**Hand-over after the customer visit: warehouse bin picking robot**

The customer fits out tote warehouses and will build this robot into its own storage aisles, about 300 a year. It runs along a rack, lifts to a shelf, draws a tote out and sets it down low, where floor robots fetch it.

**Site (fixed)**
- Two bays of 2,350 mm, 8 m high. Uprights are 90 mm wide and can have M8 inserts where we ask.
- Shelves every 400 mm; we serve 940 to 7,340 mm. Five lanes a bay, 440 mm apart, guides 402 mm wide.
- Eight handover places under the lowest shelf, 510 mm high and 525 mm apart.
- Aisle 1,240 mm between rack faces. Serve the front row on both sides.
- Floor robots cross here, so nothing may be fixed to the floor.
- Nothing may stand out more than 1 m past the last upright.
- The rack can take 500 kg extra, tote included.

**Work**
- Euro totes, 594 x 396 x 295 mm, up to 50 kg, with no handles that we can count on.
- 3 m/s along the aisle, 2 m/s up, 2 m/s in and out.
- Day and night, without charging breaks. The aisle cabinet gives 48 V DC, 4 kW.
- Indoors, -10 to 40 °C.
- Stops and speed watch to ISO 13849-1, category 3, PL d, with a stop button at each end of the robot.
- The customer's own fitters must be able to change a motor driver with hex keys.

**Money and shop**
- Aim: EUR 15,000 a robot in parts and assembly, and EUR 100,000 for all tooling.
- We are a sheet metal and machining shop with an assembly hall. We can't take in bars over 7 m, and our anodising bath ends at 3 m.

## Design

**What the site asks for**

The outermost lanes lie 2,055 mm either side of the middle upright. A front-row tote's middle is 620 + 302 = 922 mm from the aisle's middle. Neighbouring totes leave 440 - 396 = 44 mm between them. The loaded carriage is estimated at 1,100 N, of which 490 N is the tote.

**1. Hang the robot on the rack**

A floor crane needs a rail where floor robots cross, so it is out. Two aluminium rails go on one rack face, with running faces at 935 and 7,335 mm. They are 6,400 mm apart, so the carriage's overhang pulls on each with little force. At worst a tote is leaving for the far rack, its middle 327 mm ahead of the carriage's: (610 N x 0.58 m + 490 N x 0.91 m) / 6.4 m = 125 N. The mast's own overhang adds about 50 N. Side rollers grip a fin under each rail. Steel catch plates hook behind it in case a roller fails.

**2. Two slim columns**

One column beside the tote would twist its slide with 1,100 N x 0.495 m = 545 N m. Two columns, 990 mm apart, share the load, and totes pass between them.
- Each is a 56 x 120 mm extrusion in 6063, with the roller track, belt slot and cable chamber in one section. The section serves both sides, since a bar turned end for end is its mirror image.
- A column is 7,538 mm long, over our 7 m limit, so it is spliced at 4,150 mm. An inner sleeve carries the bending; a round dowel and a diamond pin line up the tracks.
- Five S355 tube ties join the columns at shelf-beam heights, where they block no tote. A diagonal would cross the totes' way. The price is a mast that sways and must settle before the arms go out; for how long must still be worked out.

**3. Drive both rails, and let the upper truck float**

Driving only the bottom would drag the 8 m mast along by its foot. Both right-hand wheels are therefore driven, each by a 750 W servo through a 7:1 reducer: 2.39 x 7 x 0.95 / 0.0625 = 254 N each.

From 20 to -10 °C the aluminium mast shrinks more than the steel rack, by 6,400 x 11e-6 x 30 = 2.1 mm. The upper driven truck slides 4 mm each way between PTFE liners. Its weight, two springs and a sprung roller under the rail load its wheel with an estimated 850 N, but the rub of its guides can take 190 N off that.

**4. Lift from the base**

A motor at the top would be serviced at 8 m. The 2.5 kW servo lies in the base and turns one cross shaft, which drives a 25 mm steel-cord belt in each column, so both sides rise together.
- Force: 7.96 x 7 x 0.95 x 0.98² / 0.0407 = 1,248 N. At 2 m/s the motor turns at 3,280 rpm, past its rated 3,000, which leaves 1,140 N for 1,100.
- The motor brake holds 16 x 7 / 0.0407 = 2,750 N.
- A centrifugal catch sits on the shaft itself, so it also works if the short motor belt breaks.
- With a tote leaving for the far rack, the slides carry about 670 N m, or 1.2 kN on each loaded pair of rollers.

**5. Take the tote by its sides**

Suction on the front needs a clean, tight face on every tote. A lifting fork needs room under it, which the brief doesn't promise. Instead, two thin arms run into the 44 mm gaps, turn hooks behind the tote and slide it.
- A single slide of 1,060 mm would keep only 124 mm in a guide of the same length at 936 mm of reach. Two stages of 468 mm each keep rollers 410 mm apart engaged.
- One 400 W servo drives both arms through a cross shaft, so they stay in step. It gives 169 N at the hooks; a 50 kg tote at an assumed friction of 0.3 asks 147 N.
- The hooks stand 612 mm apart inside, 9 mm clear of each end of the tote. Each pair has its own 24 V servo.
- Acetal noses ease a crooked tote aside. HDPE strips on the deck keep friction low.

**6. Power without a trailing cable**

A battery would need charging breaks. A two-pole conductor line lies under the lower rail, and a second strip inside the right column feeds the carriage. PVC moves on aluminium by 57e-6 x 30 x 3,240 = 5.5 mm, so one screw fixes the line and five sit in slots with 10 mm of play each way. Harnesses rise in ducts and in the column. A flat cable rolls round each middle stage to its hooks.

**7. Stops**

The safety controller watches the braking ramps. Hydraulic buffers of 200 mm stroke end both rails. At an estimated 220 kg plus a tote, the robot brings ½ x 270 x 3² = 1,215 J, and each buffer takes 1,500 J. The lift has buffers of 50 mm stroke above and below.

**8. Spend tooling only where it replaces work**

Moulds for covers up to 1.2 m wide would eat the tooling budget at 300 a year, so these are vacuum-formed ABS with 3° draft. Only the small head cap is injection moulded. Money goes into extrusion dies for rail, column, sleeve, middle stage and belt clamp. Nearly everything else starts as sheet, bar, angle or tube.

**Making**
- Base, carriage beam, ties: S235 and S355, laser-cut or sawn, welded, powder coated.
- Rails and columns: sawn to 6 m or less, and drilled. They are too long for the bath and keep their mill finish.
- Truck and arm plates: 6061, laser-cut, then drilled and tapped.
- Drive shafts, gears, racks: C45.
- Duct plug: PA12, glued in. Its skirt has 0.3 mm of play each way, since one as wide as the duct's bore would need fitting by hand.
- All sheet parts are deburred after cutting, since raw edges would cut fitters' hands. This adds shop time.
- Bought: servos, reducers, belts, wheels, rollers, buffers, fall catch, drivers, sensors.

**Assembly and service**
1. Weld and coat the frames; fit lift drive, electrics and lift shaft to the base.
2. Screw on the lower columns, splice the upper ones, and set the ties to a gauge.
3. Build the carriage on the bench and run it in from the top.
4. Fit heads and belts. The belt ends are clamped outside the columns.
5. Add trucks, harnesses and covers.
6. On site, fix the rails, roll the robot on from their ends, then close these with the end stops.
7. Once its cover is off, a driver comes away with two M4 screws and its plugs. For a new motor belt, the lift shaft is drawn 120 mm to the left. The carriage must first be let down by its brake until it rests on the pad above that shaft, where the lower buffer's 50 mm stroke ends, since the drawn shaft lets go of the lift belts.

**Check against the brief**
- Lanes and handover places: met. The deck reaches 493 to 7,363 mm between the limit switches for 510 to 7,340, and the robot travels 2,067 mm each way for 2,055. The end stops' flags stand 12 mm past the last lane, since half the switch's own 12 mm face takes up 6 mm of that; at 4 mm, the last lane might trip it.
- Both front rows: met, 936 mm for 931, since pushing a tote home to 922 takes up the 9 mm of hook clearance. In the 1,240 mm aisle, the drawn-in arms end 90 mm short of each rack.
- Free floor: met. Only a sprung wheel touches it.
- Overhang: met, 893 mm to the end of the buffers.
- Load on the rack: 220 + 85 + 50 = 355 kg of 500, met on estimates. A piece-by-piece estimate puts the robot at 287 kg. The rack load would still pass at 422 kg, but the travel energy would be 1,517 J, just over one buffer's rating. Two share it at each end; work out the lower one's part, with the motors still pushing, and weigh the first robot.
- 50 kg tote: deck met, since 490 N on its free end, 0.18 m past a bearer, bends it to about 30 MPa, against a yield of 190; lift met below full speed, with 1,248 N for 1,100; pull at the hooks to be tested with real totes.
- 3 m/s: missed on two bays. The outer lanes are 4.11 m apart, and the watched stop at 1.5 m/s² takes 3 m of that. With equal ramps the robot peaks at 2.5 m/s; the drives would need a longer rack to reach 3. Would the customer accept 2.5? Reaching 3 here takes 3² / 4.11 = 2.2 m/s² and a friction of 0.6 to 0.75 from the upper tyre.
- 2 m/s lift: to be tested. On estimated weights only 40 N is spare, and the rollers' drag must come out of it. Work out that drag first; if it takes more, the lift needs a stronger servo.
- 2 m/s in and out: to be tested. The motor allows 2.1 m/s, but reaching 2 m/s within half of 922 mm takes 4.3 m/s² and peak torque.
- 4 kW: lift, travel and converter take 57 + 8 + 3 = 68 A of 83 A at steady speed; met only because the controller shares power out; peak torques come at low speed.
- Day and night running: no charging needed; life of belts, tyres, rollers and welds to be worked out for the customer's cycles, then tested.
- -10 to 40 °C: the upper driven truck takes up the mast's shrinkage, but the upper idle truck is fixed to its column and takes extra load in the cold. It needs the same float, or a sum that shows wheel and rail can bear it. The drivers' heat under their covers at 40 °C isn't worked out yet.
- PL d: missed as long as the upper tyre may slip in a watched stop. The safety controller is rated for it; the whole chain must be validated. Stop buttons at both ends: met.
- Driver change with hex keys: met, but the upper travel driver sits at 6.9 m and needs a platform.
- Cost and tooling: not costed. Formed covers, shared extrusions and stock bar serve them, but parts, tools and shop hours for 300 a year must be priced before release.

**Weak spots still open**
- A full-speed run into the end buffers would bend the ties for good. The safety controller trips travel that its ramp can't stop before an end. Work out the arrival speed with a slipping tyre, and strengthen the ties if they would still bend.
- A watched stop asks a friction of 0.4 to 0.5 from the upper tyre. If it slips, the robot could run into someone in the aisle: the roller under the upper rail needs a stiffer spring, sized from the grip measured on a cold, dusty rail, at the cost of more load on tyre and rail.
- The head cap's mould shut-off is unproven, so the toolmaker must check it before cutting steel, and there are many screw sizes.

**Tyre grip**

The model that follows doesn't have the stiffer roller spring yet. This holds up its release, since people could be hurt.

design.py (build123d, millimetres) builds the pieces and their assembly, and ends with product, the parts list, where each made piece names the folder of its shop programs. Its other words: bodies: what moves as one, the first standing still; joins: how the copies of a body hold; joints: a tree, each at 0 in the pose drawn; stops: copies that meet at the end of a range; couples: gears, screws, belts and cables; followers: pushed along until they touch; springs: their two ends; cables: drawn only; order: each copy with the way it comes from, and how far; show: about six seconds of the product at work; stands: false if it is held, hung or bolted down; mounted: what a wall, door or bench holds; yearly: how many are made in a year; spec: the ratings, loads, sizes and flows of such a product; drives: what moves each axis; tools: tool points with their payload. Part 1 of 6:

FILE: design.py
"""Workbin robot: a tote crane that hangs on two rails on one rack face."""
import math
from collections import defaultdict
from contextlib import contextmanager

from build123d import *

# x runs along the aisle; the rack's face is y = 0, and the robot hangs in front of it.

# ---------------------------------------------------------------- stock and standards
T15, T2, T23, T3, T5, T6, T10, T13 = 1.52, 1.9, 2.28, 3.04, 4.76, 6.35, 9.53, 12.7  # sheet and plate
BEND_R = {T15: 2, T2: 3, T23: 3, T3: 4, T5: 5, T6: 8}  # inside radius for each thickness
PITCH = {3: 0.5, 4: 0.7, 5: 0.8, 6: 1.0, 8: 1.25, 10: 1.5}  # ISO coarse threads
FINE, THIN_NUT = {12: 1, 20: 1.5, 33: 1.5}, {12: (18, 6), 20: (30, 10)}  # ISO fine threads; ISO 4035: across flats, height
CLEAR = {3: 3.4, 4: 4.5, 5: 5.5, 6: 6.6, 8: 9, 10: 11}  # ISO 273 medium holes
CAP_HEAD = {3: (5.5, 2.5), 4: (7, 3), 5: (8.5, 4), 6: (10, 5), 8: (13, 6), 10: (16, 8)}  # ISO 4762: head, key
BUTTON_HEAD = {3: (5.7, 2), 4: (7.6, 2.5), 5: (9.5, 3), 6: (10.5, 4), 8: (14, 5)}  # ISO 7380: head, key
NUT = {6: (10, 5.2), 8: (13, 6.8), 10: (16, 8.4)}  # ISO 4032: across flats, height
WASHER = {6: (6.4, 12, 1.6), 8: (8.4, 16, 1.6), 10: (10.5, 20, 2)}  # ISO 7089
CLINCH = {4: (5.4, 7.9), 5: (6.4, 8.7)}  # self-clinching nuts: shank, body
SUNK_HEAD = 2.24  # ISO 10642: head over thread
BEARINGS = {"6205": (25, 33.6, 52, 15), "6002": (15, 20.4, 32, 9), "6001": (12, 17.1, 28, 8), "3800": (10, 12.9, 19, 7)}  # bore, inner ring, outside, width
ROLL_GAP = 0.3  # between a guide roller and its extruded track
BEARING_PRESS = 0.008  # on a k5 shaft or in an N7 seat
SLIP = 0.02  # off a shaft that slides into a keyed hub
DRAFT, FORM_EDGE = 3, 8  # formed covers: draft, and radius round the face
FORM_WALL, MOULD_DRAFT = 2.6, 1.1
RIM_GAP, FACE_PLAY = 0.5, 0.06  # a formed cover bears on its spacers, not on its trimmed rim; its free face may come out a little high
CABLE_HOLE, LEGEND_T, SEAL_T = 25, 1.5, 1.5
BUSHES = {"Stand bush": (48, T6), "Leg bush": (20, 2 * T6), "Truck bush": (36, T10), "Arm bush": (36, T6), "Column bush": (CABLE_HOLE, 3),
          "Lid bush": (16, 3), "Cheek bush": (13, T6)}  # hole, length
BUSH_WALL, BUSH_COLLAR = 2, 1.5
SWITCH_M, SWITCH_L = 12, 30  # IEC 60947-5-2 inductive switches, which reach 4

# ---------------------------------------------------------------- racking and totes
BAY, RACK_DEEP, RACK_HIGH = 2350, 1300, 8000
UPRIGHT_W, UPRIGHT_D, UPRIGHT_T, UPRIGHT_FOOT, UPRIGHT_PITCH = 90, 70, 2, 100, 50
FRAME_XS = (-BAY, 0, BAY)
BRACE_FROM, BRACE_RISE, BRACE, GUARD_FROM = 1150, 600, 30, 1480
LEVEL_0, LEVEL_PITCH, LEVELS = 940, 400, 18
LEVEL_ZS = [LEVEL_0 + k * LEVEL_PITCH for k in range(LEVELS)]
BEAM_W, BEAM_H, LANE_T, LANE_PITCH, LANES = 40, 50, 5, 440, 5
LANE_XS = [(k - (LANES - 1) / 2) * LANE_PITCH for k in range(LANES)]
TOTE_W, TOTE_L, TOTE_H, TOTE_WALL = 396, 594, 295, 3  # a 600 x 400 Euro container
TOTE_YS = (5 + TOTE_L / 2, RACK_DEEP - 5 - TOTE_L / 2)
BUFFER_Z, BUFFER_PITCH, BUFFER_BAR_Z, HANGER_YS = 510, 525, 845, (150, 480)
LANE_W, FUNNEL, FUNNEL_L = 402, 12, 45  # between the guides of a lane or a buffer place, and their lead-in

# ---------------------------------------------------------------- rails
RAIL_ZS = (LEVEL_ZS[0] - LANE_T, LEVEL_ZS[16] - LANE_T)  # running faces, just under the totes
RAIL_HALF, RAIL_SET = 3000, 4  # slots set each rail's height by so much; the rails run on past the trucks to carry the end stops
RAIL_FRONT, RAIL_BACK, RAIL_BOX, RAIL_HIGH, RAIL_FIN = -70, -T5, 40, 80, 12
RAIL_WALL, RAIL_TOP, RAIL_REAR = 3.5, 6, 7
RAIL_SCREW_XS, RAIL_SCREW_Z, RAIL_BOLT_ZS = (-28, 28), -21, (30, -100)
GUSSET_X, GUSSET_DROP = 300, 290
GUSSET_KNEE = (120, -112)  # its edge is hollowed to here, so that tote and arm pass under it to the first buffer place
LINE_Y, LINE_W, LINE_H, LINE_POLES, LINE_GROOVE = -18, 24, 14, (-7, 7), 6  # conductor line
LINE_SCREW_XS = [k * 1080 - 2700 for k in range(6)]
LINE_FIXED_X, LINE_SLIDE, LINE_RECESS = LINE_SCREW_XS[2], 10, (6.5, 3.4)  # its fixed point; the play each way in its slots; DIN 974 for M3
STRIP_T, STRIP_H = 0.5, 30
# The end stops count x outward from the face of their hydraulic buffer
DAMPER_D, DAMPER_L, DAMPER_STROKE, DAMPER_Y, DAMPER_FOOT, DAMPER_EAR = 45, 280, 200, -79, (24, 76), 14
DAMPER_FOOT_XS, STOP_SCREW_XS, NUT_BAR = (227, 340), (158, 188), (66, 19.05, 12.7)
DAMPER_SCREWS = [(x, y) for x in DAMPER_FOOT_XS for y in (-30, 30)]
STOP_XS, STOP_YS = (143, 357), (-120.5, -10)  # it stands out past the rail's end, so that the wheel has bare rail for the whole stroke
FLAG_X, FLAG_W = -1, 25  # the flag trips a limit switch 12 past the last lane, for half of the switch's face takes up 6

# ---------------------------------------------------------------- mast; u is x from the robot's middle
ROBOT_X, TRAVEL_END = 2040, 2080
COLUMN_U, COLUMN_Y, COLUMN_W, COLUMN_D = 495, -195, 56, 120
COLUMN_IN, COLUMN_OUT = COLUMN_U - COLUMN_W / 2, COLUMN_U + COLUMN_W / 2
COLUMN_FRONT, COLUMN_REAR = COLUMN_Y - COLUMN_D / 2, COLUMN_Y + COLUMN_D / 2
COLUMN_FOOT, SPLICE_Z, COLUMN_TOP = 330, 4150, 7868
COLUMN_WALL, COLUMN_TAP, COLUMN_NOSE, RIB_YS = 2.5, 8, 6, (-20, 20)
TRACK_Y, TRACK_W, TRACK_DEEP = -6, 40, 17  # the channel of the lift rollers
SLOT_YS, SLOT_DEEP = (27, 52), 40  # the slot of the belt's working strand
SPLICE_HOLES = [(y, z) for y in (-18.5, 18.5) for z in (-100, -35, 35, 100)]
SLEEVE_L, SLEEVE_PLAY, SLEEVE_BORE = 400, 0.25, ((-2, 13), (-11, 11))  # inside the splice, with a way for the harness
DOWEL_D, DOWEL_L, DOWEL_FIT, DOWELS = 5, 24, 0.02, [(-24, 20.5), (24, -20)]  # ISO 2338, tight below and free above
DIAMOND_D, DIAMOND_LAND, DIAMOND_W = 4.94, 1.5, 3.5  # the second of each pair is a diamond pin: over its lands, their width, and across them
TIE_ZS = [LEVEL_ZS[k] - LANE_T - BEAM_H / 2 for k in (4, 7, 10, 13, 17)]  # level with beams, clear of the totes
TIE_D, TIE_WALL, TIE_R, TIE_LEG, TIE_SCREW_ZS, TIE_SET = 25.4, 2.5, 50.8, 40, (-46, -26, 26, 46), 1.5
TIE_FOOT, TIE_GUSSET = (44, 110), (100, 75)  # wide and high; high and deep
DUCT_W, DUCT_D, DUCT_WALL, DUCT_SCREW = 38.1, 63.5, 1.6, 60
DUCT_PLAY = 0.3  # each way round the plug's skirt
DUCT_ZS = {1: (1450, 2990), -1: (1110, 1650)}
HARNESS_IN_ZS, HARNESS_OUT_Z = (2760, 2840), 6900
FEED_ZS, FEED_W, FEED_T = (510, 7600), 36, 2.5  # the conductor strip in the right column's channel, which feeds the carriage
HEAD_TOP, HEAD_FOOT, HEAD_W, HEAD_SCREW_ZS, HEAD_SLOT = 7980, 7770, 134, (7795, 7845), 8
RETURN_Z, JACK_Y, JACK_L, CAP_WALL = 7922, 56, 150, 2
EYE_X, EYE_Y, EYE_M, EYE_COLLAR = -41, -40, 10, 25  # the lifting eye on each head, DIN 580
WELD_NUT, WELD_NUT_HOLE = (17, 8, 1.15), 12.5  # DIN 929 under each eye: across flats, height, length of its pilot
LIFT_STOP_W, LIFT_STOP_D, LIFT_STOP_H, LIFT_STOP_Y, LIFT_STOP_SCREW_Y = 31.75, 50.8, 50, 3, 20.5
# The lift's hydraulic buffers, two above and one below: thread, length, cap, rod
LIFT_BUFFERS, LIFT_BUFFER_STROKE, LIFT_BUFFER_HEAD = {"Bumper": (20, 170, 18, 6), "Buffer": (33, 170, 30, 10)}, 50, 10
BUMPER_M, BUMPER_L, BUMPER_OUT, BUFFER_M, BUFFER_L = *LIFT_BUFFERS["Bumper"][:2], 70, *LIFT_BUFFERS["Buffer"][:2]
LIFT_SWITCH_ZS, LIFT_SWITCH_OUT = {-1: 536, 1: 7560}, 1.2  # a limit switch in each column's back sees the belt clamp at a deck height of 493 or 7363

# ---------------------------------------------------------------- base and lift drive
PAN_REAR, PAN_BOTTOM, PAN_TOP, PAN_LIP = -48, 40, 162, 22
PAN_FRONT, PAN_FLOOR = COLUMN_FRONT, PAN_BOTTOM + T3
LEG_TOP, LEG_SCREW_ZS, STAND_U = 655, (370, 492, 610), 424
LIFT_MOTOR_Y, LIFT_MOTOR_Z, LIFT_SHAFT_Z = -128, 103, 266  # 176 apart, for a 608-8M belt
LIFT_MOTOR_SET = 1.5  # the reducer slides up or down by so much, to tension that belt
LIFT_SHAFT_D, LIFT_SHAFT_HALF, LIFT_KEY = 25.4, 557, 6.35
LIFT_REDUCER, LIFT_REDUCER_L, LIFT_SPIGOT, LIFT_OUTPUT_D, LIFT_OUTPUT_L = 90, 110, 80, 20, 45
LIFT_BOLTS = [(a * 35.4, b * 35.4) for a in (-1, 1) for b in (-1, 1)]  # PCD 100
PULLEY_TEETH, BELT_PITCH, BELT_W, BELT_T = 32, 8, 25, 2.3  # HTD 8M
PULLEY_R, PULLEY_FLANGE, PULLEY_W = 40.1, 92, 32
BELT_U, PRIMARY_U = 490, 453
BASE_CABLE_Y, BASE_CABLE_Z = -214, 110
RISER_U, RISER_YS = 513, (-102, -69)  # the cables leave the base together behind each column
GUARD, GUARD_WALL, GUARD_FLANGE, GUARD_SCREWS = 63.5, 3.2, (80, 108), [(y, z) for y in (-25, 25) for z in (-43, 43)]
STAND_TOP = LIFT_SHAFT_Z + GUARD_FLANGE[1] / 2
HOOD_FOOT, HOOD_GAP, HOOD_BEVEL, HOOD_SCREW_US, HOOD_SCREW_Z = 125, 0.5, 12, (445, 508), 140
FALL_D, FALL_L, FALL_HUB, FALL_SCREW_YS = 106, 38, 40, (-46, 46)
RESISTOR, RESISTOR_SCREW_US, RESISTOR_SCREW_Z, RESISTOR_LEAD = (500, 50, 60), (-213, -155, 155, 213), -20, (-180, -100)
# The post on the shaft guard holds the lower buffer in front of it; y counts from the shaft
BUFFER_POST, BUFFER_POST_Y, BUFFER_Y, BUFFER_NUT = (130, 101.6, 19.05), -28, -52, (42, 7)
BUFFER_PLATE, BUFFER_PLATE_YS, BUFFER_SCREW_US, BUFFER_PAD = (-330, 260), (-25, 40), (-57, 57), (100, 44, 16)
LID_SCREW_US, LID_SCREW_YS = (-380, -130, 130, 380), (PAN_FRONT + 14, PAN_REAR - 14)
FLOOR_WHEEL_D, FLOOR_WHEEL_W, FLOOR_WHEEL_GAP = 150, 40, 10
TRAY_US, TRAY_YS = (-418, -92), (-231, -72)
TRAY_SCREWS = [(-325, -222), (-325, -82), (-102, -150)]
LASER_ARM_END, LASER_ARM_W, LASER_ARM_ZS, LASER_ARM_TIP, LASER_U = 815, 62, (46, 166), 82, 772
LASER_ROOT_SCREWS, LASER_SCREW_YS = [(-24, 182), (24, 182), (0, 60)], (-14, 14)
FASCIA_RIM, FASCIA_SPACERS = COLUMN_FRONT - 2, (75, 45)  # the base cover stands on two lengths of spacer
FASCIA_HALF = [(535, 35, 30), (587, 87, 30), (587, 1190, 30), (478, 1320, 14), (478, 1195, 14), (529, 1135, 14),
               (529, 628, 20), (463, 528, 20), (463, 165, 22)]
FASCIA_SLOPE, FASCIA_WALL, FASCIA_EDGE = (500, 655), 4.5, 11
FASCIA_PAN_SCREW, FASCIA_LEG_SCREW, FASCIA_HORN_SCREW = (300, 100), (COLUMN_U + 5, 440), (COLUMN_U + 7, 1228)
FASCIA_SIDE_ZS, FASCIA_SIDE_DEEP = {325: 1, 610: -1, 1120: 1}, 16  # three screws in each side wall, and whether the bracket's root lies above or below
COVER_BRACKET_ROOT, COVER_BRACKET_TAB, COVER_BRACKET_SCREWS = 84, (24, 30), (-8, 8)
PANEL_ZS, PANEL_SPACER, PANEL_SCREWS = {"lower": (222, 470), "upper": (515, 655)}, 55, [(-55, -10), (55, -10)]
PANEL_Y, PANEL_W = (PAN_FRONT + PAN_REAR) / 2, PAN_REAR - PAN_FRONT - 2 * RIM_GAP

# ---------------------------------------------------------------- trucks: (p, w) is outward and up from the wheel's axis
WHEEL_U, WHEEL_D, WHEEL_W, WHEEL_Y = 610, 125, 40, -40
PLATE_BACK = COLUMN_REAR + T10
FIN_FRONT = RAIL_FRONT - PLATE_BACK  # depths count from the truck plate's back toward the rack
FIN_FOOT = -WHEEL_D / 2 - RAIL_HIGH
HUB_SPIGOT, HUB_FLANGE, HUB_BODY, HUB_FRONT, HUB_FLANGE_T, HUB_END = 62, 96, 66, -9, 10, 58
HUB_SCREWS = [(40, 0), (0, 40), (-40, 0), (0, -40)]
HUB_SEAT, CIRCLIP_GROOVE, CIRCLIP_D, CIRCLIP_T = HUB_FRONT + 4, (23.9, 1.3), 30, 1.2  # the front bearing's face; DIN 471 for a shaft of 25
AXLE_COLLAR, AXLE_DRIVE_D, END_WASHER_D = 32, 20, 32
WHEEL_FROM = WHEEL_Y - WHEEL_W / 2 - PLATE_BACK
WHEEL_KEY, AXLE_KEY = (8, 7, 28, 4), (6, 6, 50, 3.5)  # DIN 6885: wide, high, long, depth in the shaft
TRAVEL_REDUCER, TRAVEL_REDUCER_DEEP = 90, 88
TRAVEL_BOLTS = [(a * 38, b * 38) for a in (-1, 1) for b in (-1, 1)]
SIDE_ROLLER_D, SIDE_ROLLER_W, SIDE_ROLLER_NECK = 30, 14, 10
BRACKET_W_TOP, ROLLER_P, ROLLER_BRACKET_W, ROLLER_ANGLE, ROLLER_SCREWS = FIN_FOOT - 6.5, 55, 50, (101.6, 76.2, 9.525), [(-14, -26), (14, -26)]
CATCH_P, CATCH_GAP, CATCH_LIP, CATCH_ARM, CATCH_ROOT, CATCH_SCREW_WS = 102, 5, (16, 26), 24, 57, (-14, -44)
SIDE_ROLLER_DS = (FIN_FRONT - ROLL_GAP - SIDE_ROLLER_D / 2, FIN_FRONT + RAIL_FIN + ROLL_GAP + SIDE_ROLLER_D / 2)
ARM_T, ARM_H, ARM_HALF, ARM_STAND, PIVOT_D = 15.875, 25.4, 50, 28, 12  # preload arm
PRELOAD_P, PRELOAD_W = -45, FIN_FOOT - SIDE_ROLLER_D / 2
SPRING_D, SPRING_WIRE, SPRING_COILS, SPRING_FITTED, SPRING_FREE = 16, 2.5, 8, 34.5, 45
SEAT_W, SEAT_DROP, SEAT_SCREWS, GUIDE_L = 40, ARM_H / 2 + SPRING_FITTED, [(-10, 28), (10, 28)], 30
READER_P, READER_W, READER_SCREW_PS = 96, -WHEEL_D / 2 - RAIL_BOX / 2, (-14, 14)
COLLECTOR_P, COLLECTOR_W, COLLECTOR_SCREW_PS = -45, -200, (-30, 30)
STRIKER, STRIKER_DEEP, STRIKER_P, STRIKER_W = 50.8, 62, 77.5, -19  # meets the end stop's buffer
STRIKER_SCREWS = [(a * 15.5, b * 15.5) for a in (-1, 1) for b in (-1, 1)]
SWITCH_P, SWITCH_W, SWITCH_OUT = 115, (T13 - WHEEL_D) / 2, 3
# The upper driven truck floats up and down on its column, and two springs keep its wheel on the rail
FLOAT, FLOAT_BUSH_D, FLOAT_PLAY, FLOAT_SPRING_PS, FLOAT_TOP = 4, 14, 0.4, (-72, -50), 152
FLOAT_T, FLOAT_GUIDE, FLOAT_GUIDE_WS, FLOAT_SCREW_WS = 7.8, (48, 150), (-500, 35), (-55, 0, 55)  # its plate is milled to that thickness for two lined guides
HANGER_W, HANGER_H = FLOAT_TOP + SPRING_FITTED, 56
HANGER_SCREW_WS = (HANGER_W + 13, HANGER_W + HANGER_H - 13)
BOX_IN, PLATE_IN, BOX_SPACER = COLUMN_OUT + 3 - WHEEL_U, COLUMN_IN + 3 - WHEEL_U, 100
COLUMN_P = COLUMN_U - WHEEL_U
# Each black cover: outline, spacers, heights of the screws into the column, cable holes in its plate.
BOXES = {
    "side": ([(BOX_IN, -334, 12), (135, -334, 35), (135, 98, 35), (BOX_IN, 98, 12)],
             [(-20, 78), (92, 62), (88, -296)], (-310, -240, -30, 25, 80), [(-45, -295), (10, -295)]),
    "drive top": ([(BOX_IN, -598, 12), (36, -598, 12), (36, -352, 14), (128, -250, 20), (128, 22, 20), (-4, FLOAT_TOP, 20), (BOX_IN, FLOAT_TOP, 12)],
                  [(-50, 118), (92, 20), (50, -72), (-25, -565)], [guide + w for guide in FLOAT_GUIDE_WS for w in FLOAT_SCREW_WS], [(-45, 80)]),
    "idler top": ([(BOX_IN, -272, 12), (59, -272, 20), (128, -190, 20), (128, 52, 20), (-10, 150, 20), (BOX_IN, 150, 12)],
                  [(-50, 118), (92, 25), (-40, -235)], (-430, -240, -30, 50, 130), []),
    "driver": ([(BOX_IN, 152, 12), (60, 152, 20), (60, 442, 20), (BOX_IN, 442, 12)], [(30, 185), (30, 410)], (180, 300, 415), []),
    "controller": ([(BOX_IN, 658, 12), (165, 658, 20), (232, 728, 20), (232, 1030, 20), (BOX_IN, 1030, 12)],
                   [(190, 760), (190, 995), (-45, 995)], (690, 850, 1000), []),
}
BOX_THREAD = {kind: 6 if kind == "side" else 5 for kind in BOXES}  # stouter spacers where a hand strikes the stop button
MOUNT_THREAD = {kind: 6 if kind in ("driver", "controller") else 8 for kind in BOXES}  # into the column; a truck's screws take the end buffer's blow
BUTTON_WS, BUTTON_DEEP, BUTTON_HOLE = {"stop": -145, "reset": -212, "release": -258}, 47, 22.5  # IEC 60947-5-1, 22 mm
DRIVER_AT, BRANCH_FUSES_AT = {"lower": (-35, 297), "upper": (76, -468)}, (24, 297)
CONTROL_ROW, ANTENNA_PS, ANTENNA_DEEP = 900, (14, 138), 30

# ---------------------------------------------------------------- carriage: v is y from the arms' middle, heights from the deck
DECK_Z, DECK_LOW, DECK_HIGH, ARM_Y = 3045, 480, 7400, -620  # the carriage meets its buffers at the low and the high mark
SLIDE_T, SLIDE_W, SLIDE_L, SLIDE_Z = 15.875, 38.1, 410, 120
SLIDE_V = COLUMN_Y + TRACK_Y - ARM_Y
LIFT_ROLLER_D, EDGE_ROLLER_D = 35, 22
SLIDE_U = COLUMN_IN - ROLL_GAP - EDGE_ROLLER_D / 2
SLIDE_IN, SLIDE_OUT = SLIDE_U - SLIDE_T / 2, SLIDE_U + SLIDE_T / 2
STAGGER = (TRACK_W - LIFT_ROLLER_D) / 2 - ROLL_GAP
# Two rollers at each end of a slide share the carriage's overhang, and a third runs on the channel's other wall.
LIFT_ROLLERS = [(end * wall * STAGGER, end * z) for end in (-1, 1) for wall, z in ((-1, 165), (-1, 127), (1, 89))]
EDGE_ROLLER_ZS, CHEEK_SCREW_ZS = (-193, 193), (-108, -51, 51, 108, 146)
CLAMP_SCREW_ZS, JAW_SCREW_ZS = (-67.5, -35, 35, 67.5), (-52, -17.5, 17.5, 52)  # into the slide; into the jaw
SHOE_L, SHOE_W, SHOE_LEAD, SHOE_SCREW_ZS = 44, 34, 11, (-16, 16)
CLAMP_L, CLAMP_TONGUE, CLAMP_GROOVES, CLAMP_GROOVE_D, CLAMP_GROOVE_DEEP = 154, 10, 18, 5.556, 3.5
CLAMP_REACH = BELT_U + BELT_W / 2 + 0.5 - SLIDE_U
CLAMP_FACE = PULLEY_R - 0.05 - TRACK_Y - SLIDE_W / 2  # from the slide's back edge to the belt
CLAMP_HEEL = BELT_T + 0.1
CROSS, CROSS_WALL, CROSS_Z, CHEEK_FRONT = 76.2, 2.1, -50, 64
STRIKE_PLATE, STRIKE_PLATE_V = (70, 96), -17  # under the cross beam, for the lower buffer
BUFFER_TOP = DECK_LOW + CROSS_Z - CROSS / 2 - T6
LUG_SCREWS = [(a * 52, z) for a in (-1, 1) for z in (-12, 85)]
MID_U, MID_HALF, MID_WEB, STAGE_GAP, ARM_L, STROKE = 224, 14, 7, 15.5, 1000, 468
STAGE_L, INNER_L = 1060, 950
FIXED_U = MID_U + STAGE_GAP
FIXED_OUT = FIXED_U + T6
FIXED_ZS, INNER_ZS, ROW_ZS, ROW_HALF, ROW_VS = (-96, 225), (74, 262), (85.5, 192), 14.5, (-410, 0, 410)
MID_TOP, MID_BOTTOM, FIN_T = ROW_ZS[1] + ROW_HALF, ROW_ZS[0] - ROW_HALF, 5
VEE_D, VEE_W, VEE_DROP, VEE_NECK = 22, 8, 2.3, 2
MOUTH, MOUTH_L, STAGE_BEVEL, STAGE_LEAD = 25.6, 25, 3, 30  # each V track opens to its end; the outer edge is bevelled at an angle
NOSE_T, NOSE_TANG, NOSE_ANGLE, NOSE_RELIEF, NOSE_SCREW_VS = 19.05, 35, 15, 3.5, (448, 462)
HOME_Z, HOME_U = 169.5, 233  # the switch that sees the arms at home
MODULE, BACKLASH, PINION_TEETH, IDLER_TEETH, TWIN_TEETH = 2, 0.2, 24, 44, 20
RACK_W, RACK_H, RACK_TEETH, RACK_SCREW_VS, RACK_SCREW = 9.525, 15.875, 158, (-440, -220, 0, 220, 440), 6
RACK_PITCH_LINE = RACK_H - MODULE
SHAFT_Z, SHAFT_D, SHAFT_KEY, SHAFT_ENDS = -55, 15.875, 4.763, (-266, 315)
IDLER_Z = SHAFT_Z + MODULE * (PINION_TEETH + IDLER_TEETH) / 2
TWIN_Z, TWIN_W, TWIN_BORE, TWIN_PRESS = 139, 8, 9, 0.04
TWIN_REACH = MODULE * TWIN_TEETH / 2 + RACK_PITCH_LINE  # from the twin pinions' axis to a rack's back
GEAR_W, GEAR_OUT, PINION_HUB, PINION_HUB_L, IDLER_LIP = 9, MID_U + MID_HALF, 32, 14, 1
ARM_REDUCER, ARM_REDUCER_DEEP = 62, 60
ARM_BOLTS = [(a * 24, b * 24) for a in (-1, 1) for b in (-1, 1)]
HOOK_U, HOOK_Z, HOOK_VS, HOOK_W, HOOK_L, HOOK_HUB, HOOK_SHAFT_D = 221, 240, (-315, 315), 18, 75, 20, 12.7
BLOCK_L, BLOCK_W, BLOCK_H, BLOCK_SCREW_ZS = 16, 25.4, 38.1, (-14.5, 14.5)
THRUST_WASHER, THRUST_PLAY = (12.9, 22.2, 1.6), 0.2  # between each hook and its block; they take the tote's pull
BLOCK_VS = [v - math.copysign(HOOK_W / 2 + THRUST_PLAY + THRUST_WASHER[2] + BLOCK_L / 2, v) for v in HOOK_VS]
COUPLING_V, COUPLING_D, COUPLING_HUB, COUPLING_DISC, COUPLING_TENON, COUPLING_FLOAT = 326, 22, 8, 7, (5, 3), 0.5  # an Oldham coupling; its float is that of each hub
COUPLING_L = 2 * (COUPLING_HUB + COUPLING_FLOAT) + COUPLING_DISC
HOOK_SHAFT_VS, HOOK_SPOT = (-330, COUPLING_V + COUPLING_HUB), 1.35  # the coupling's set screw sits in a spot of that depth
HOOK_MOTOR_D, HOOK_MOTOR_L, HOOK_MOTOR_SHAFT, HOOK_MOTOR_V, HOOK_MOTOR_BLOCK_V = 22, 84, 6, COUPLING_V + COUPLING_L + 2, 385
# A flat cable stands on edge over each middle stage. It runs from the fixed plate round a roller at the stage's end to the inner arm, so its length stays the same.
FLEX_T, FLEX_W, FLEX_Z, FLEX_V, FLEX_SOCKET, FLEX_SCREW_VS = 0.5, 9, MID_TOP + 7.5, 12, (4.5, 22, 10), (-7, 7)
FLEX_ROLLER_D, FLEX_ROLLER_V, FLEX_ROLLER_STUD = 24, 515, 8
STOP_LUG, STOP_LUG_V, STOP_LUG_SCREW_VS = (MID_HALF, 19.05, 9.525), -10, (-5, 5)
STOP_BLOCK, STOP_BLOCK_SCREW_VS, PAD_T = (19.05, 25.4, 12.7), (-6.5, 6.5), 8
DECK_W, DECK_VS, DECK_GUIDE, WEAR_W, WEAR_T, WEAR_US = 414, (-485, 490), 38, 50.8, 6.35, (-150, 150)
BEARER_W, BEARER_H, BEARER_VS = 19.05, 25.4, (-410, 85, 310)
BEARER_Z = -WEAR_T - T23 - BEARER_H / 2
WEAR_NUT_VS = (-245, -80, 200)  # between the bearers, screws in clinch nuts keep a warm strip flat on the deck
BELLY_SPACER, BELLY_US, BELLY_LIP, BELLY_END = 70, (-200, 200), -41, 350
CAMERA_SCREW_US, CAMERA_L, CAMERA_Z = (-14, 14), 24, -78  # the rear one looks under the ties and the deck's end
SENSOR, SENSOR_U, SENSOR_SCREW_US = (32, 12, 20), 100, (-12.7, 12.7)  # a tote sensor behind each bearer
# One more leans out under each end of the deck, and watches the gap up to 20 from the rack's face; v counts outward from that end
GAP_U, GAP_V, GAP_DROP, GAP_LEAN, GAP_NOTCH = 80, -8, 21, 20, (14, 8)
GAP_ANGLE, GAP_BRACKET_VS, GAP_SCREWS = (31.75, 3.175), (-28, 10), [(20, -21), (20, -8)]
SHELL_U, SHELL_V, SHELL_L, SHELL_TOP, SHELL_CORNER, SHELL_BEVEL, SHELL_SPACER = 297, 0, 1000, 195, 32, 30, 150
SHELL_NOTCH = (370, -6)  # the cross beam passes under the shell's rear end
SHELL_BOTTOM = BEARER_Z - BEARER_H / 2 - BELLY_SPACER - T2
SHELL_Z, SHELL_H = (SHELL_TOP + SHELL_BOTTOM) / 2, SHELL_TOP - SHELL_BOTTOM
SHELL_SCREWS = [(v, z) for v in (-300, 300) for z in (-30, 85)]
LENS_L, LENS_W, LENS_T, LENS_POCKET, LENS_SCREW_VS, LENS_WIRE_V = 380, 26, 8, (346, 18, 5), (-182, 182), 152
LIGHT_BOARD, IO_BOARD, BOARD_T, IO_AT, IO_SPACER = (320, 14), (100, 70), 1.6, (110, 50), 10
IO_HOLES = [(a * (IO_BOARD[0] / 2 - 5), b * (IO_BOARD[1] / 2 - 5)) for a in (-1, 1) for b in (-1, 1)]
ARM_DRIVER_AT = (-150, 50)
IO_PLUGS = {"bus": (-28, 27), "right hooks": (4, 27), "left hooks": (22, 27), "right light": (-35, -27), "left light": (-24, -27),
            "front camera": (-11, -27), "rear camera": (4, -27), "home": (43, 18), "rear tote": (43, 6), "middle tote": (43, -6), "front tote": (43, -18),
            "front gap": (18, -27), "rear gap": (30, -27)}
IO_PLUG_H = 7  # JST XH, upright

# Servos: flange, length of the stator, of the brake and of the encoder, shaft.
SERVOS = {"Travel": (80, 105, 40, 30, 19), "Lift": (110, 160, 42, 28, 22), "Extract": (60, 80, 34, 28, 14)}
NECK = 35  # the input stage of a right-angle reducer
TRAVEL_RATIO, LIFT_RATIO, EXTRACT_RATIO = 7, 7, 7

# Electrical units: long, wide, high, cooling fins. Each has an ear at both ends for an M4 screw.
EAR, EAR_T = 12, 3.5
UNITS = {"Lift driver": (180, 50, 62, 5), "Travel driver": (150, 50, 80, 6), "Extract driver": (110, 70, 32, 0),
         "Converter": (90, 44, 50, 4), "Contactor": (50, 44, 58, 0), "Fuse holder": (50, 30, 40, 0),
         "Bus block": (44, 44, 40, 0), "Terminal block": (90, 26, 36, 0), "Motion controller": (120, 90, 55, 0), "Safety controller": (100, 45, 70, 0),
         "Wireless client": (150, 60, 45, 0), "Hold-up module": (130, 44, 50, 0), "Branch fuses": (70, 44, 78, 0)}
TRAY_UNITS = [("Lift driver", -200, -100), ("Converter", -160, -203), ("Bus block", -272, -203),
              ("Contactor", -374, -100), ("Contactor", -374, -152), ("Fuse holder", -374, -205), ("Terminal block", -320, -152, True), ("Hold-up module", -205, -153)]
CONTROL_UNITS = [("Motion controller", 90, CONTROL_ROW + 25), ("Safety controller", 70, CONTROL_ROW - 85), ("Wireless client", sum(ANTENNA_PS) / 2, 702)]

PX, NX, PY, NY, PZ, NZ = (1, 0, 0), (-1, 0, 0), (0, 1, 0), (0, -1, 0), (0, 0, 1), (0, 0, -1)
CUT = Mode.SUBTRACT
ON_BASE = (Align.CENTER, Align.CENTER, Align.MIN)


# ================================================================ features
def place(at=(0, 0, 0), axis=PZ, x=None):
    """The place of a piece whose own z points along axis."""
    return Location(Plane(at, x_dir=x or (PY if abs(axis[0]) > 0.9 else PX), z_dir=axis))


def outline(points):
    """A polygon through (x, y) or (x, y, corner radius)."""
    with BuildSketch() as sketch:
        Polygon(*[p[:2] for p in points], align=None)
        for radius in {p[2] for p in points if len(p) > 2 and p[2]}:
            corners = [Vector(p[:2]) for p in points if len(p) > 2 and p[2] == radius]
            fillet([v for v in sketch.vertices() if any((Vector(v) - c).length < 1e-4 for c in corners)], radius)
    return sketch.sketch


def shifted(points, by, closed=True):
    """The corners of a path moved to its right by a distance, each with the sense of its turn (1 to the left)."""
    out = []
    for k, p in enumerate(points):
        here, count = Vector(p[:2]), len(points)
        before = (here - Vector(points[k - 1][:2])).normalized() if closed or k else None
        after = (Vector(points[(k + 1) % count][:2]) - here).normalized() if closed or k < count - 1 else before
        before = after if before is None else before
        mitre = Vector(before.Y + after.Y, -before.X - after.X) / (1 + before.dot(after))
        turn = before.cross(after).Z
        out.append((here.X + by * mitre.X, here.Y + by * mitre.Y, (turn > 1e-6) - (turn < -1e-6)))
    return out


def bent(path, t):
    """The section of a bent sheet whose one face follows path; the metal lies to its left."""
    r = BEND_R[t]
    face = [(x, y, {1: r + t, -1: r, 0: 0}[turn]) for x, y, turn in shifted(path, 0, False)]
    back = [(x, y, {1: r, -1: r + t, 0: 0}[turn]) for x, y, turn in shifted(path, -t, False)]
    return outline(face + back[::-1])


def along_x(sketch, x0, x1, mode=Mode.ADD):
    """Extrudes a sketch drawn in (y, z)."""
    extrude(Plane.YZ.offset(x0) * sketch, x1 - x0, dir=PX, mode=mode)


def along_y(sketch, y0, y1, mode=Mode.ADD):
    """Extrudes a sketch drawn in (x, z)."""
    extrude(Plane.XZ.offset(-y0) * sketch, y1 - y0, dir=PY, mode=mode)


def along_z(sketch, z0, z1, mode=Mode.ADD):
    extrude(Plane.XY.offset(z0) * sketch, z1 - z0, dir=PZ, mode=mode)


def rectangle(xs, ys, radius=0):
    return outline([(xs[0], ys[0], radius), (xs[1], ys[0], radius), (xs[1], ys[1], radius), (xs[0], ys[1], radius)])


def about(size, middle=0):
    return middle - size / 2, middle + size / 2


def block(xs, ys, zs, mode=Mode.ADD, copies=((0, 0, 0),)):
    with Locations(*copies), Locations((sum(xs) / 2, sum(ys) / 2, sum(zs) / 2)):
        Box(abs(xs[1] - xs[0]), abs(ys[1] - ys[0]), abs(zs[1] - zs[0]), mode=mode)


def rods(points, way, d, length, mode=Mode.ADD):
    with Locations(*[place(p, way) for p in points]):
        Cylinder(d / 2, length, align=ON_BASE, mode=mode)


def holes(points, way, d, depth):
    """Holes from each point along way. A tapped one has its thread's major diameter."""
    if points:
        rods(points, way, d, depth, CUT)


def plate_holes(points, d, t):
    holes([(x, y, 0) for x, y in points], PZ, d, t)


def blind_holes(points, way, d, depth):
    """Drilled holes that end in the drill's 118 degree point."""
    holes(points, way, d, depth)
    with Locations(*[place(Vector(p) + Vector(way) * depth, way) for p in points]):
        Cone(d / 2, 0, 0.3 * d, align=ON_BASE, mode=CUT)


def blind_taps(points, way, m, depth):
    """Threads of a depth, in holes drilled three pitches deeper."""
    blind_holes(points, way, round(m - PITCH[m], 1), depth + 3 * PITCH[m])
    holes(points, way, m, depth)


def sunk_holes(points, way, m, depth):
    """Clearance holes with a 90 degree countersink for an ISO 10642 head."""
    holes(points, way, CLEAR[m], depth)
    with Locations(*[place(p, way) for p in points]):
        Cone(SUNK_HEAD * m / 2, CLEAR[m] / 2, (SUNK_HEAD * m - CLEAR[m]) / 2, align=ON_BASE, mode=CUT)


def turned(profile, mode=Mode.ADD):
    """Revolves (diameter, z) corners about z."""
    revolve(Plane.XZ * outline([(d / 2, z) for d, z in profile]), Axis.Z, mode=mode)


def hexagon(flats, z0, z1, mode=Mode.ADD):
    corner = flats / math.sqrt(3)
    along_z(outline([(corner * math.cos(k * math.pi / 3), corner * math.sin(k * math.pi / 3)) for k in range(6)]), z0, z1, mode)


def slot(length, width):
    with BuildSketch() as sketch:
        SlotOverall(length, width)
    return sketch.sketch


def upright_slots(points, d, play, t):
    """Slots along y in a plate, in which a screw or spigot can be set by play each way."""
    for x, y in points:
        along_z(Pos(x, y) * Rot(0, 0, 90) * slot(d + 2 * play, d), 0, t, CUT)


def gear(teeth):
    """A 20 degree involute spur gear with a tooth on +x."""
    pitch = MODULE * teeth / 2
    base, root, tip = pitch * math.cos(math.radians(20)), pitch - 1.25 * MODULE, pitch + MODULE

    def involute(r):
        angle = math.acos(min(base / r, 1))
        return math.tan(angle) - angle

    def flank(r, tooth, side):
        angle = 2 * math.pi * tooth / teeth + side * ((math.pi * MODULE / 2 - BACKLASH) / (2 * pitch) + involute(pitch) - involute(r))
        return r * math.cos(angle), r * math.sin(angle)

    foot = max(base, root + 0.3)
    with BuildSketch() as sketch:
        with BuildLine() as line:
            edges = []
            for k in range(teeth):
                edges += [Edge.make_line(flank(root, k, -1), flank(foot, k, -1)),
                          Edge.make_three_point_arc(*[flank(r, k, -1) for r in (foot, (2 * foot + tip) / 3, tip)]),
                          Edge.make_line(flank(tip, k, -1), flank(tip, k, 1)),
                          Edge.make_three_point_arc(*[flank(r, k, 1) for r in (tip, (2 * foot + tip) / 3, foot)]),
                          Edge.make_line(flank(foot, k, 1), flank(root, k, 1)), Edge.make_line(flank(root, k, 1), flank(root, k + 1, -1))]
            add(edges)
        make_face(line.edges())
    return sketch.sketch


def formed(corners, depth, inset=0.0, below=0.0, bevel=0.0):
    """The body of a formed cover with its rim on z = 0: the outside, or with inset the tool under the wall."""
    slope, top = math.tan(math.radians(DRAFT)), depth - inset
    bevel = bevel and bevel - inset * (2 - math.sqrt(2))
    levels = [(-below, below * slope - inset), (top - bevel, -(top - bevel) * slope - inset)]
    levels += [(top, levels[1][1] - bevel)] if bevel else []
    rings = [[(x, y, z) for x, y, _ in shifted(corners, grow)] for z, grow in levels]
    # A bevelled cover's hollow corners are rounded in its sections.
    sections = [outline([(x, y, FORM_EDGE - grow if bevel and turn < 0 else 0) for x, y, turn in shifted(corners, grow)]) for _, grow in levels]
    with BuildPart() as body:
        loft([Plane.XY.offset(z) * section for (z, _), section in zip(levels, sections)], ruled=True)
        if bevel:
            sharp = [Vector(p) for ring in rings for p in ring]
            level = [e for e in body.edges() if abs((e @ 0 - e @ 1).Z) < 1e-3 and e.center().Z > 1e-3 - below]
            rising = [e for e in body.edges() if abs((e @ 0 - e @ 1).Z) > 1 and any((e @ 0 - p).length < 1e-3 for p in sharp)]
            fillet(level + rising, FORM_EDGE - inset)
        else:
            round_corners(body, corners, rings[0], inset)
            fillet(body.edges().group_by(Axis.Z)[-1], FORM_EDGE - inset)
    return body.part


def round_corners(body, corners, rim, inset):
    """Rounds the edges that rise from a cover's rim, each to its corner's radius."""
    feet = {}
    for corner, (_, _, turn), foot in zip(corners, shifted(corners, 0), rim):
        feet.setdefault(corner[2] - turn * inset, []).append(Vector(foot))
    for radius, points in feet.items():
        ends = [(e, sorted((e @ 0, e @ 1), key=lambda p: p.Z)) for e in body.edges()]
        fillet([e for e, (low, high) in ends if high.Z - low.Z > 5 and any((low - p).length < 1e-3 for p in points)], radius)


# ================================================================ the site's racking, bought
def make_upright():
    """A punched channel on a levelling foot; the origin is on the floor under its face."""
    w, d, t = UPRIGHT_W / 2, UPRIGHT_D, UPRIGHT_T
    punched = range(UPRIGHT_FOOT + 25, RACK_HIGH, UPRIGHT_PITCH)
    ledges = [(x, 0, z) for z in [BUFFER_BAR_Z] + [level - LANE_T - BEAM_H for level in LEVEL_ZS] for x in (-w - 7.5, w + 7.5)]
    nuts = [(0, 0, rail + z) for rail in RAIL_ZS for z in RAIL_BOLT_ZS]  # rivet nuts for the rail brackets
    with BuildPart() as upright:
        along_z(outline([(-w, d), (-w, 0), (w, 0), (w, d), (w - t, d), (w - t, t), (t - w, t), (t - w, d)]), UPRIGHT_FOOT, RACK_HIGH)
        block((-w - 8, w + 8), (0, d + 8), (UPRIGHT_FOOT - 6, UPRIGHT_FOOT))
        rods([(0, d / 2, 6)], PZ, 24, UPRIGHT_FOOT - 12)
        along_z(rectangle((-85, 85), (-20, d + 20), 10), 0, 6)
        rods(nuts, PY, 12, 14)
        holes(nuts, PY, 8, 14)
        block(about(15), (2, 28), (-4, 0), copies=ledges)
        slots = [Solid.make_box(10, t + 2, 18, Plane((x - 5, -1, z - 9))) for x in (-24, 24) for z in punched]
        diamonds = [Solid.make_box(10, 10, 2 * w + 2, Plane((-w - 1, 35, z), x_dir=(0, 1, -1), z_dir=PX)) for z in punched]
        add(slots + diamonds, mode=CUT, clean=False)
    return upright.part

def make_bracing():
    """Diagonals and side guards between a frame's two uprights."""
    w, front, back = UPRIGHT_W / 2 - UPRIGHT_T, UPRIGHT_D - 10, RACK_DEEP - UPRIGHT_D + 10
    with BuildPart() as bracing:
        nodes = [((back, front)[k % 2], z) for k, z in enumerate(range(BRACE_FROM, RACK_HIGH, BRACE_RISE))]
        for (y0, z0), (y1, z1) in zip(nodes, nodes[1:]):
            along_x(outline([(y0, z0 + 2), (y1, z1 - BRACE - 2), (y1, z1 - 2), (y0, z0 + BRACE + 2)]), *about(BRACE))
        block((-w, w), (-6, 6), (-36, 36), copies=[(0, y, z) for y, z in nodes])
        block((BRACE / 2 - 2, w), (front, back), (0, BRACE), copies=[(0, 0, z) for z in range(GUARD_FROM, RACK_HIGH - 400, 2 * LEVEL_PITCH)])
        block((-w, w), (front, back), (BUFFER_BAR_Z - BRACE, BUFFER_BAR_Z))
        block(about(BRACE), (back - 6, back + 6), (BUFFER_BAR_Z - BRACE, BRACE_FROM))
    return bracing.part


def lane_guide(x, pitch, ys, z, high):
    """A ridge between two totes, with sloping flanks and a lead-in at each end."""
    half = (pitch - LANE_W) / 2
    along_y(outline([(x - half, z), (x + half, z), (x + half - 5, z + high), (x - half + 5, z + high)]), *ys)
    for s in (-1, 1):
        for y, inward in zip(ys, (1, -1)):
            along_z(outline([(x + s * half, y), (x + s * half, y + inward * FUNNEL_L), (x + s * (half - FUNNEL), y)]), z, z + high, CUT)


def make_shelf():
    """One level of a bay: two beams and six lane dividers, on whose ledges the totes stand (z = 0)."""
    half = (BAY - UPRIGHT_W) / 2 - 0.5
    with BuildPart() as shelf:
        block((-half, half), (0, BEAM_W), (-LANE_T - BEAM_H, -LANE_T), copies=[(0, 2, 0), (0, RACK_DEEP - 2 - BEAM_W, 0)])
        dividers = [x - LANE_PITCH / 2 for x in LANE_XS] + [LANE_XS[-1] + LANE_PITCH / 2]
        for x in dividers:
            left, right = max(x - 65, -half), min(x + 65, half)
            block((left, right), (4, RACK_DEEP - 4), (-LANE_T, 0))
            lane_guide(x, LANE_PITCH, (4, RACK_DEEP - 4), 0, 28)
        block((-25, -5), (2 + BEAM_W, RACK_DEEP - 2 - BEAM_W), (-35, -LANE_T), copies=[(x + side, 0, 0) for x in dividers[1:-1] for side in (-25, 55)])
    return shelf.part


def make_buffer_station():
    """Five hanging supports under a bay; a tote waits on the wings of two neighbours."""
    supports, clear = [((k - 2) * BUFFER_PITCH, 0, 0) for k in range(5)], (BAY - UPRIGHT_W) / 2 - 5
    with BuildPart() as station:
        block((-clear, clear), (-15, 15), (BUFFER_BAR_Z, BUFFER_BAR_Z + 30), copies=[(0, y, 0) for y in HANGER_YS])
        block((-10, 10), (2, RACK_DEEP - 2), (BUFFER_BAR_Z, BUFFER_BAR_Z + 30), copies=[(x, 0, 0) for x in about(2 * clear - 11)])
        block((-15, 15), (-15, 15), (BUFFER_Z, BUFFER_BAR_Z), copies=[(x, y, 0) for x, _, _ in supports for y in HANGER_YS])
        for x, _, _ in supports:
            block((max(x - 100, -clear), min(x + 100, clear)), (10, 610), (BUFFER_Z - 8, BUFFER_Z))
            lane_guide(x, BUFFER_PITCH, (10, 610), BUFFER_Z, 20)
            along_x(outline([(40, BUFFER_Z), (590, BUFFER_Z), (520, BUFFER_Z + 75), (110, BUFFER_Z + 75)]), x - 21, x + 21)
    return station.part


def make_tote():
    with BuildPart() as tote:
        with BuildSketch():
            Rectangle(TOTE_W, TOTE_L)
        extrude(amount=TOTE_H)
        chamfer(tote.edges().filter_by(Axis.Z), 12)
        offset(amount=-TOTE_WALL, openings=tote.faces().sort_by(Axis.Z)[-1], kind=Kind.INTERSECTION)
    return tote.part


# ================================================================ rails
def rail_section():
    """The outline and the two chambers, in (y, z) from the rack's face and the running face."""
    middle, low = (RAIL_FRONT + RAIL_BACK) / 2 - 2, RAIL_WALL - RAIL_BOX
    outer = [(RAIL_FRONT, -RAIL_HIGH, 1), (RAIL_FRONT + RAIL_FIN, -RAIL_HIGH, 1), (RAIL_FRONT + RAIL_FIN, -RAIL_BOX, 1),
             (RAIL_BACK, -RAIL_BOX, 1), (RAIL_BACK, 0, 1), (RAIL_FRONT, 0, 1)]
    chambers = [(RAIL_FRONT + RAIL_WALL, middle - RAIL_WALL / 2), (middle + RAIL_WALL / 2, RAIL_BACK - RAIL_REAR)]
    return outer, [[(a, low, 2), (b, low, 2), (b, -RAIL_TOP, 2), (a, -RAIL_TOP, 2)] for a, b in chambers]


END_STOP_X = TRAVEL_END + WHEEL_U + STRIKER_P + STRIKER / 2
CHAMBER_YS = [sum(y for y, _, _ in chamber) / 4 for chamber in rail_section()[1]]  # the middle of each
STOP_SCREWS = [(x, y) for x in STOP_SCREW_XS for y in CHAMBER_YS]


def make_rail():
    outer, chambers = rail_section()
    with BuildPart() as rail:
        along_x(outline(outer), -RAIL_HALF, RAIL_HALF)
        for chamber in chambers:
            along_x(outline(chamber), -RAIL_HALF, RAIL_HALF, CUT)
        holes([(x, RAIL_BACK, RAIL_SCREW_Z) for x in [f + s for f in FRAME_XS for s in RAIL_SCREW_XS] + [GUSSET_X]], NY, 6, RAIL_REAR)
        holes([(s * (END_STOP_X + x), y, 0) for s in (-1, 1) for x, y in STOP_SCREWS], NZ, CLEAR[8], RAIL_TOP)
        holes([(x, LINE_Y, -RAIL_BOX) for x in LINE_SCREW_XS], PZ, 3, RAIL_WALL)
    return rail.part


def make_rail_bracket(gusset=False):
    """Lies between rail and upright, with z toward the aisle; the middle one of the lower rail has a gusset."""
    half, top, bottom = UPRIGHT_W / 2, RAIL_BOLT_ZS[0] + 16, RAIL_BOLT_ZS[1] - 16
    wing = [(-half, -GUSSET_DROP, 5), (half + 30, -GUSSET_DROP, 5), (*GUSSET_KNEE, 25), (GUSSET_X + 25, -75, 5), (GUSSET_X + 25, -2, 5), (half, -2, 5)]
    with BuildPart() as bracket:
        along_z(outline((wing if gusset else [(-half, bottom, 5), (half, bottom, 5)]) + [(half, top, 5), (-half, top, 5)]), 0, T5)
        upright_slots([(0, z) for z in RAIL_BOLT_ZS], CLEAR[8], RAIL_SET, T5)
        sunk_holes([(x, RAIL_SCREW_Z, 0) for x in RAIL_SCREW_XS + ((GUSSET_X,) if gusset else ())], PZ, 6, T5)
    return bracket.part


def make_end_stop():
    """Lies on the rail's end under a buffer."""
    (near, far), (front, rear) = STOP_XS, STOP_YS
    with BuildPart() as stop:
        along_z(outline([(FLAG_X, front, 3), (far, front, 5), (far, rear, 5), (near, rear, 5), (near, front + FLAG_W, 5), (FLAG_X, front + FLAG_W, 3)]), 0, T13)
        plate_holes([(x, DAMPER_Y + y) for x, y in DAMPER_SCREWS], 8, T13)
        plate_holes(STOP_SCREWS, CLEAR[8], T13)
    return stop.part


def make_nut_bar():
    """One slides into each chamber at the rail's end, and takes the end stop's screws"""
    length, wide, high = NUT_BAR
    with BuildPart() as bar:
        block(about(length, (STOP_SCREW_XS[0] + STOP_SCREW_XS[-1]) / 2), about(wide), (0, high))
        plate_holes([(x, 0) for x in STOP_SCREW_XS], 8, high)
    return bar.part


def make_conductor_line():
    """One screw fixes it; the others stand in slots, where its length may differ from the rail's."""
    wide, deep = LINE_RECESS
    with BuildPart() as line:
        block(about(2 * RAIL_HALF), about(LINE_W), (-LINE_H, 0))
        block(about(2 * RAIL_HALF), about(5), (-LINE_H, LINE_GROOVE - LINE_H), CUT, [(0, y, 0) for y in LINE_POLES])
        for d, depth in ((CLEAR[3], LINE_H), (wide, deep)):
            holes([(LINE_FIXED_X, 0, -LINE_H)], PZ, d, depth)
            for x in LINE_SCREW_XS:
                if x != LINE_FIXED_X:
                    along_z(Pos(x, 0) * slot(d + 2 * LINE_SLIDE, d), -LINE_H, depth - LINE_H, CUT)
    return line.part


def make_position_strip():
    with BuildPart() as strip:
        block(about(2 * RAIL_HALF), (-STRIP_T, 0), about(STRIP_H))
    return strip.part


# ================================================================ mast
def column_section(side):
    """The outline and the three chambers: return strand, harness, and a small one behind the belt slot."""
    w, d, t = COLUMN_W / 2, COLUMN_D / 2, COLUMN_WALL
    (track_a, track_b), track, belt, rib = about(TRACK_W, TRACK_Y), TRACK_DEEP - w, SLOT_DEEP - w, w - COLUMN_TAP
    grooves = [p for y in (-34, 38) for p in ((w, y - 1.5), (w - 0.8, y), (w, y + 1.5))]
    outer = [(-w, -d, 8), (w, -d, 20), *grooves, (w, d, 2), (-w, d, 1), (-w, d - t, 1), (-10, d - t, 1), (-6, SLOT_YS[1], 1),
             (belt, SLOT_YS[1], 1), (belt, SLOT_YS[0], 1), (-w, SLOT_YS[0], 1), (-w, track_b, 1), (track, track_b, 1), (track, track_a, 1), (-w, track_a, 1)]
    front = [(3 - w, t - d, 5), (1, t - d, 1), (1, COLUMN_NOSE - d, 1), (w - t, COLUMN_NOSE - d, 14), (w - t, track_a - 3, 1), (3 - w, track_a - 3, 1)]
    middle = [(track + t, track_a - 0.5, 1), (rib, track_a - 0.5, 1), (rib, RIB_YS[0] + 6, 1), (w - t, RIB_YS[0] + 6, 1), (w - t, RIB_YS[1] - 6, 1),
              (rib, RIB_YS[1] - 6, 1), (rib, SLOT_YS[0] - t, 1), (-rib, SLOT_YS[0] - t, 1), (-rib, track_b + 3, 1), (track + t, track_b + 3, 1)]
    rear = [(belt + t, SLOT_YS[0], 1), (w - t, SLOT_YS[0], 1), (w - t, d - t, 1), (belt + t, d - t, 1)]
    return [[(side * p[0], *p[1:]) for p in ring][::side] for ring in (outer, front, middle, rear)]


def boxes_on(side):
    """The black covers on a column, each with the height of its origin."""
    low, high = (z + WHEEL_D / 2 for z in RAIL_ZS)
    return [("side", low), ("driver" if side > 0 else "controller", low), ("drive top" if side > 0 else "idler top", high)]


def duct_screw_zs(side):
    return DUCT_ZS[side][0] + DUCT_SCREW, DUCT_ZS[side][1] - DUCT_SCREW


LIFT_STOP_Z = DECK_HIGH + SLIDE_Z + SLIDE_L / 2 + BUMPER_OUT
LIFT_STOP_SCREW_ZS = (8, LIFT_STOP_H / 2, LIFT_STOP_H - 8)
COVER_BRACKET_U = FASCIA_LEG_SCREW[0]
COVER_BRACKET_TAPS = [(COVER_BRACKET_U, z + way * COVER_BRACKET_ROOT + dz) for z, way in FASCIA_SIDE_ZS.items() for dz in COVER_BRACKET_SCREWS]


def make_column(side, upper):
    """One length of a column, standing on z = 0; side 1 is the right one."""
    z0, z1 = (SPLICE_Z, COLUMN_TOP) if upper else (COLUMN_FOOT, SPLICE_Z)
    outer, *chambers = column_section(side)
    w, d = COLUMN_W / 2, COLUMN_D / 2

    def here(points):
        return [(x, y, z - z0) for x, y, z in points if z0 < z < z1]

    flank = [(y, z) for y in RIB_YS for z in LEG_SCREW_ZS + HEAD_SCREW_ZS]
    flank += [(RIB_YS[0], z) for z in duct_screw_zs(side)]
    back = [tie + z for tie in TIE_ZS for z in TIE_SCREW_ZS]
    back += [RAIL_ZS[1] + WHEEL_D / 2 + w_ for w_ in HANGER_SCREW_WS if side > 0]
    with BuildPart() as column:
        along_z(outline(outer), 0, z1 - z0)
        for chamber in chambers:
            along_z(outline(chamber), 0, z1 - z0, CUT)
        holes(here([(side * w, y, z) for y, z in flank]), (-side, 0, 0), 6, COLUMN_TAP)
        holes(here([(side * w, y, SPLICE_Z + z) for y, z in SPLICE_HOLES]), (-side, 0, 0), CLEAR[6], COLUMN_TAP)
        blind_holes([(side * x, y, SPLICE_Z - z0) for x, y in DOWELS], PZ if upper else NZ, DOWEL_D + (DOWEL_FIT if upper else -DOWEL_FIT), DOWEL_L / 2 + 1)
        holes(here([(0, d, z) for z in back]), NY, 6, COLUMN_TAP)
        for kind, z in boxes_on(side):
            holes(here([(0, d, z + w_) for w_ in BOXES[kind][2]]), NY, MOUNT_THREAD[kind], COLUMN_TAP)
        holes(here([(0, d, LIFT_SWITCH_ZS[side])]), NY, SWITCH_M, COLUMN_TAP)
        holes(here([(-side * w, LIFT_STOP_SCREW_Y, LIFT_STOP_Z + z) for z in LIFT_STOP_SCREW_ZS]), (side, 0, 0), 6, COLUMN_TAP)
        holes(here([(side * (u - COLUMN_U), -d, z) for u, z in (FASCIA_LEG_SCREW, FASCIA_HORN_SCREW, *COVER_BRACKET_TAPS)]), PY, 5, COLUMN_NOSE)
        if side > 0:
            holes(here([(w, 0, z) for z in (*HARNESS_IN_ZS, HARNESS_OUT_Z)]), NX, CABLE_HOLE, COLUMN_WALL)
            holes(here([(TRACK_DEEP - w, TRACK_Y, HARNESS_IN_ZS[0])]), PX, 14, COLUMN_WALL)  # to the conductor strip's socket
    return column.part


def make_splice():
    with BuildPart() as splice:
        along_z(rectangle(about(64), about(230), 5), 0, T5)
        plate_holes(SPLICE_HOLES, CLEAR[6], T5)
    return splice.part


def sleeve_section():
    """It fills the column's middle chamber, and lies on the ribs that the splice's screws go through."""
    xs = (TRACK_DEEP - COLUMN_W / 2 + COLUMN_WALL + SLEEVE_PLAY, COLUMN_W / 2 - COLUMN_TAP)
    ys = (TRACK_Y - TRACK_W / 2 - 0.5 + SLEEVE_PLAY, SLOT_YS[0] - COLUMN_WALL - SLEEVE_PLAY)
    return [[(x0, y0, r), (x1, y0, r), (x1, y1, r), (x0, y1, r)] for (x0, x1), (y0, y1), r in ((xs, ys, 2), (*SLEEVE_BORE, 5))]


def make_sleeve():
    """Carries the column's bending across the splice"""
    outer, bore = sleeve_section()
    with BuildPart() as sleeve:
        along_z(outline(outer), *about(SLEEVE_L))
        along_z(outline(bore), *about(SLEEVE_L), CUT)
        blind_taps([(COLUMN_W / 2 - COLUMN_TAP, y, z) for y, z in SPLICE_HOLES], NX, 6, 19)
    return sleeve.part


def make_tie():
    """A tube bent to a flat U; its ends lie on y = 0."""
    with BuildPart() as tie:
        with BuildLine() as path:
            FilletPolyline((-COLUMN_U, 0), (-COLUMN_U, TIE_LEG + TIE_R), (COLUMN_U, TIE_LEG + TIE_R), (COLUMN_U, 0), radius=TIE_R)
        with BuildSketch(Plane((-COLUMN_U, 0, 0), z_dir=PY)):
            Circle(TIE_D / 2)
            Circle(TIE_D / 2 - TIE_WALL, mode=CUT)
        sweep(path=path.line)
    return tie.part


def make_tie_foot():
    with BuildPart() as foot:
        along_z(rectangle(about(TIE_FOOT[0]), about(TIE_FOOT[1]), 5), 0, T5)
        plate_holes([(0, 0)], CLEAR[6], T5)  # vents the tube
        for z in TIE_SCREW_ZS:  # in these slots the columns are set to a gauge
            along_z(Pos(0, z) * slot(CLEAR[6] + 2 * TIE_SET, CLEAR[6]), 0, T5, CUT)
    return foot.part


def make_tie_gusset():
    """Stands on a tie's foot, along the outer flank of the tube."""
    high, deep = TIE_GUSSET
    with BuildPart() as gusset:
        along_z(outline([(0, -high / 2), (deep, -TIE_D / 2, 5), (deep, TIE_D / 2, 5), (0, high / 2)]), *about(T3))
    return gusset.part
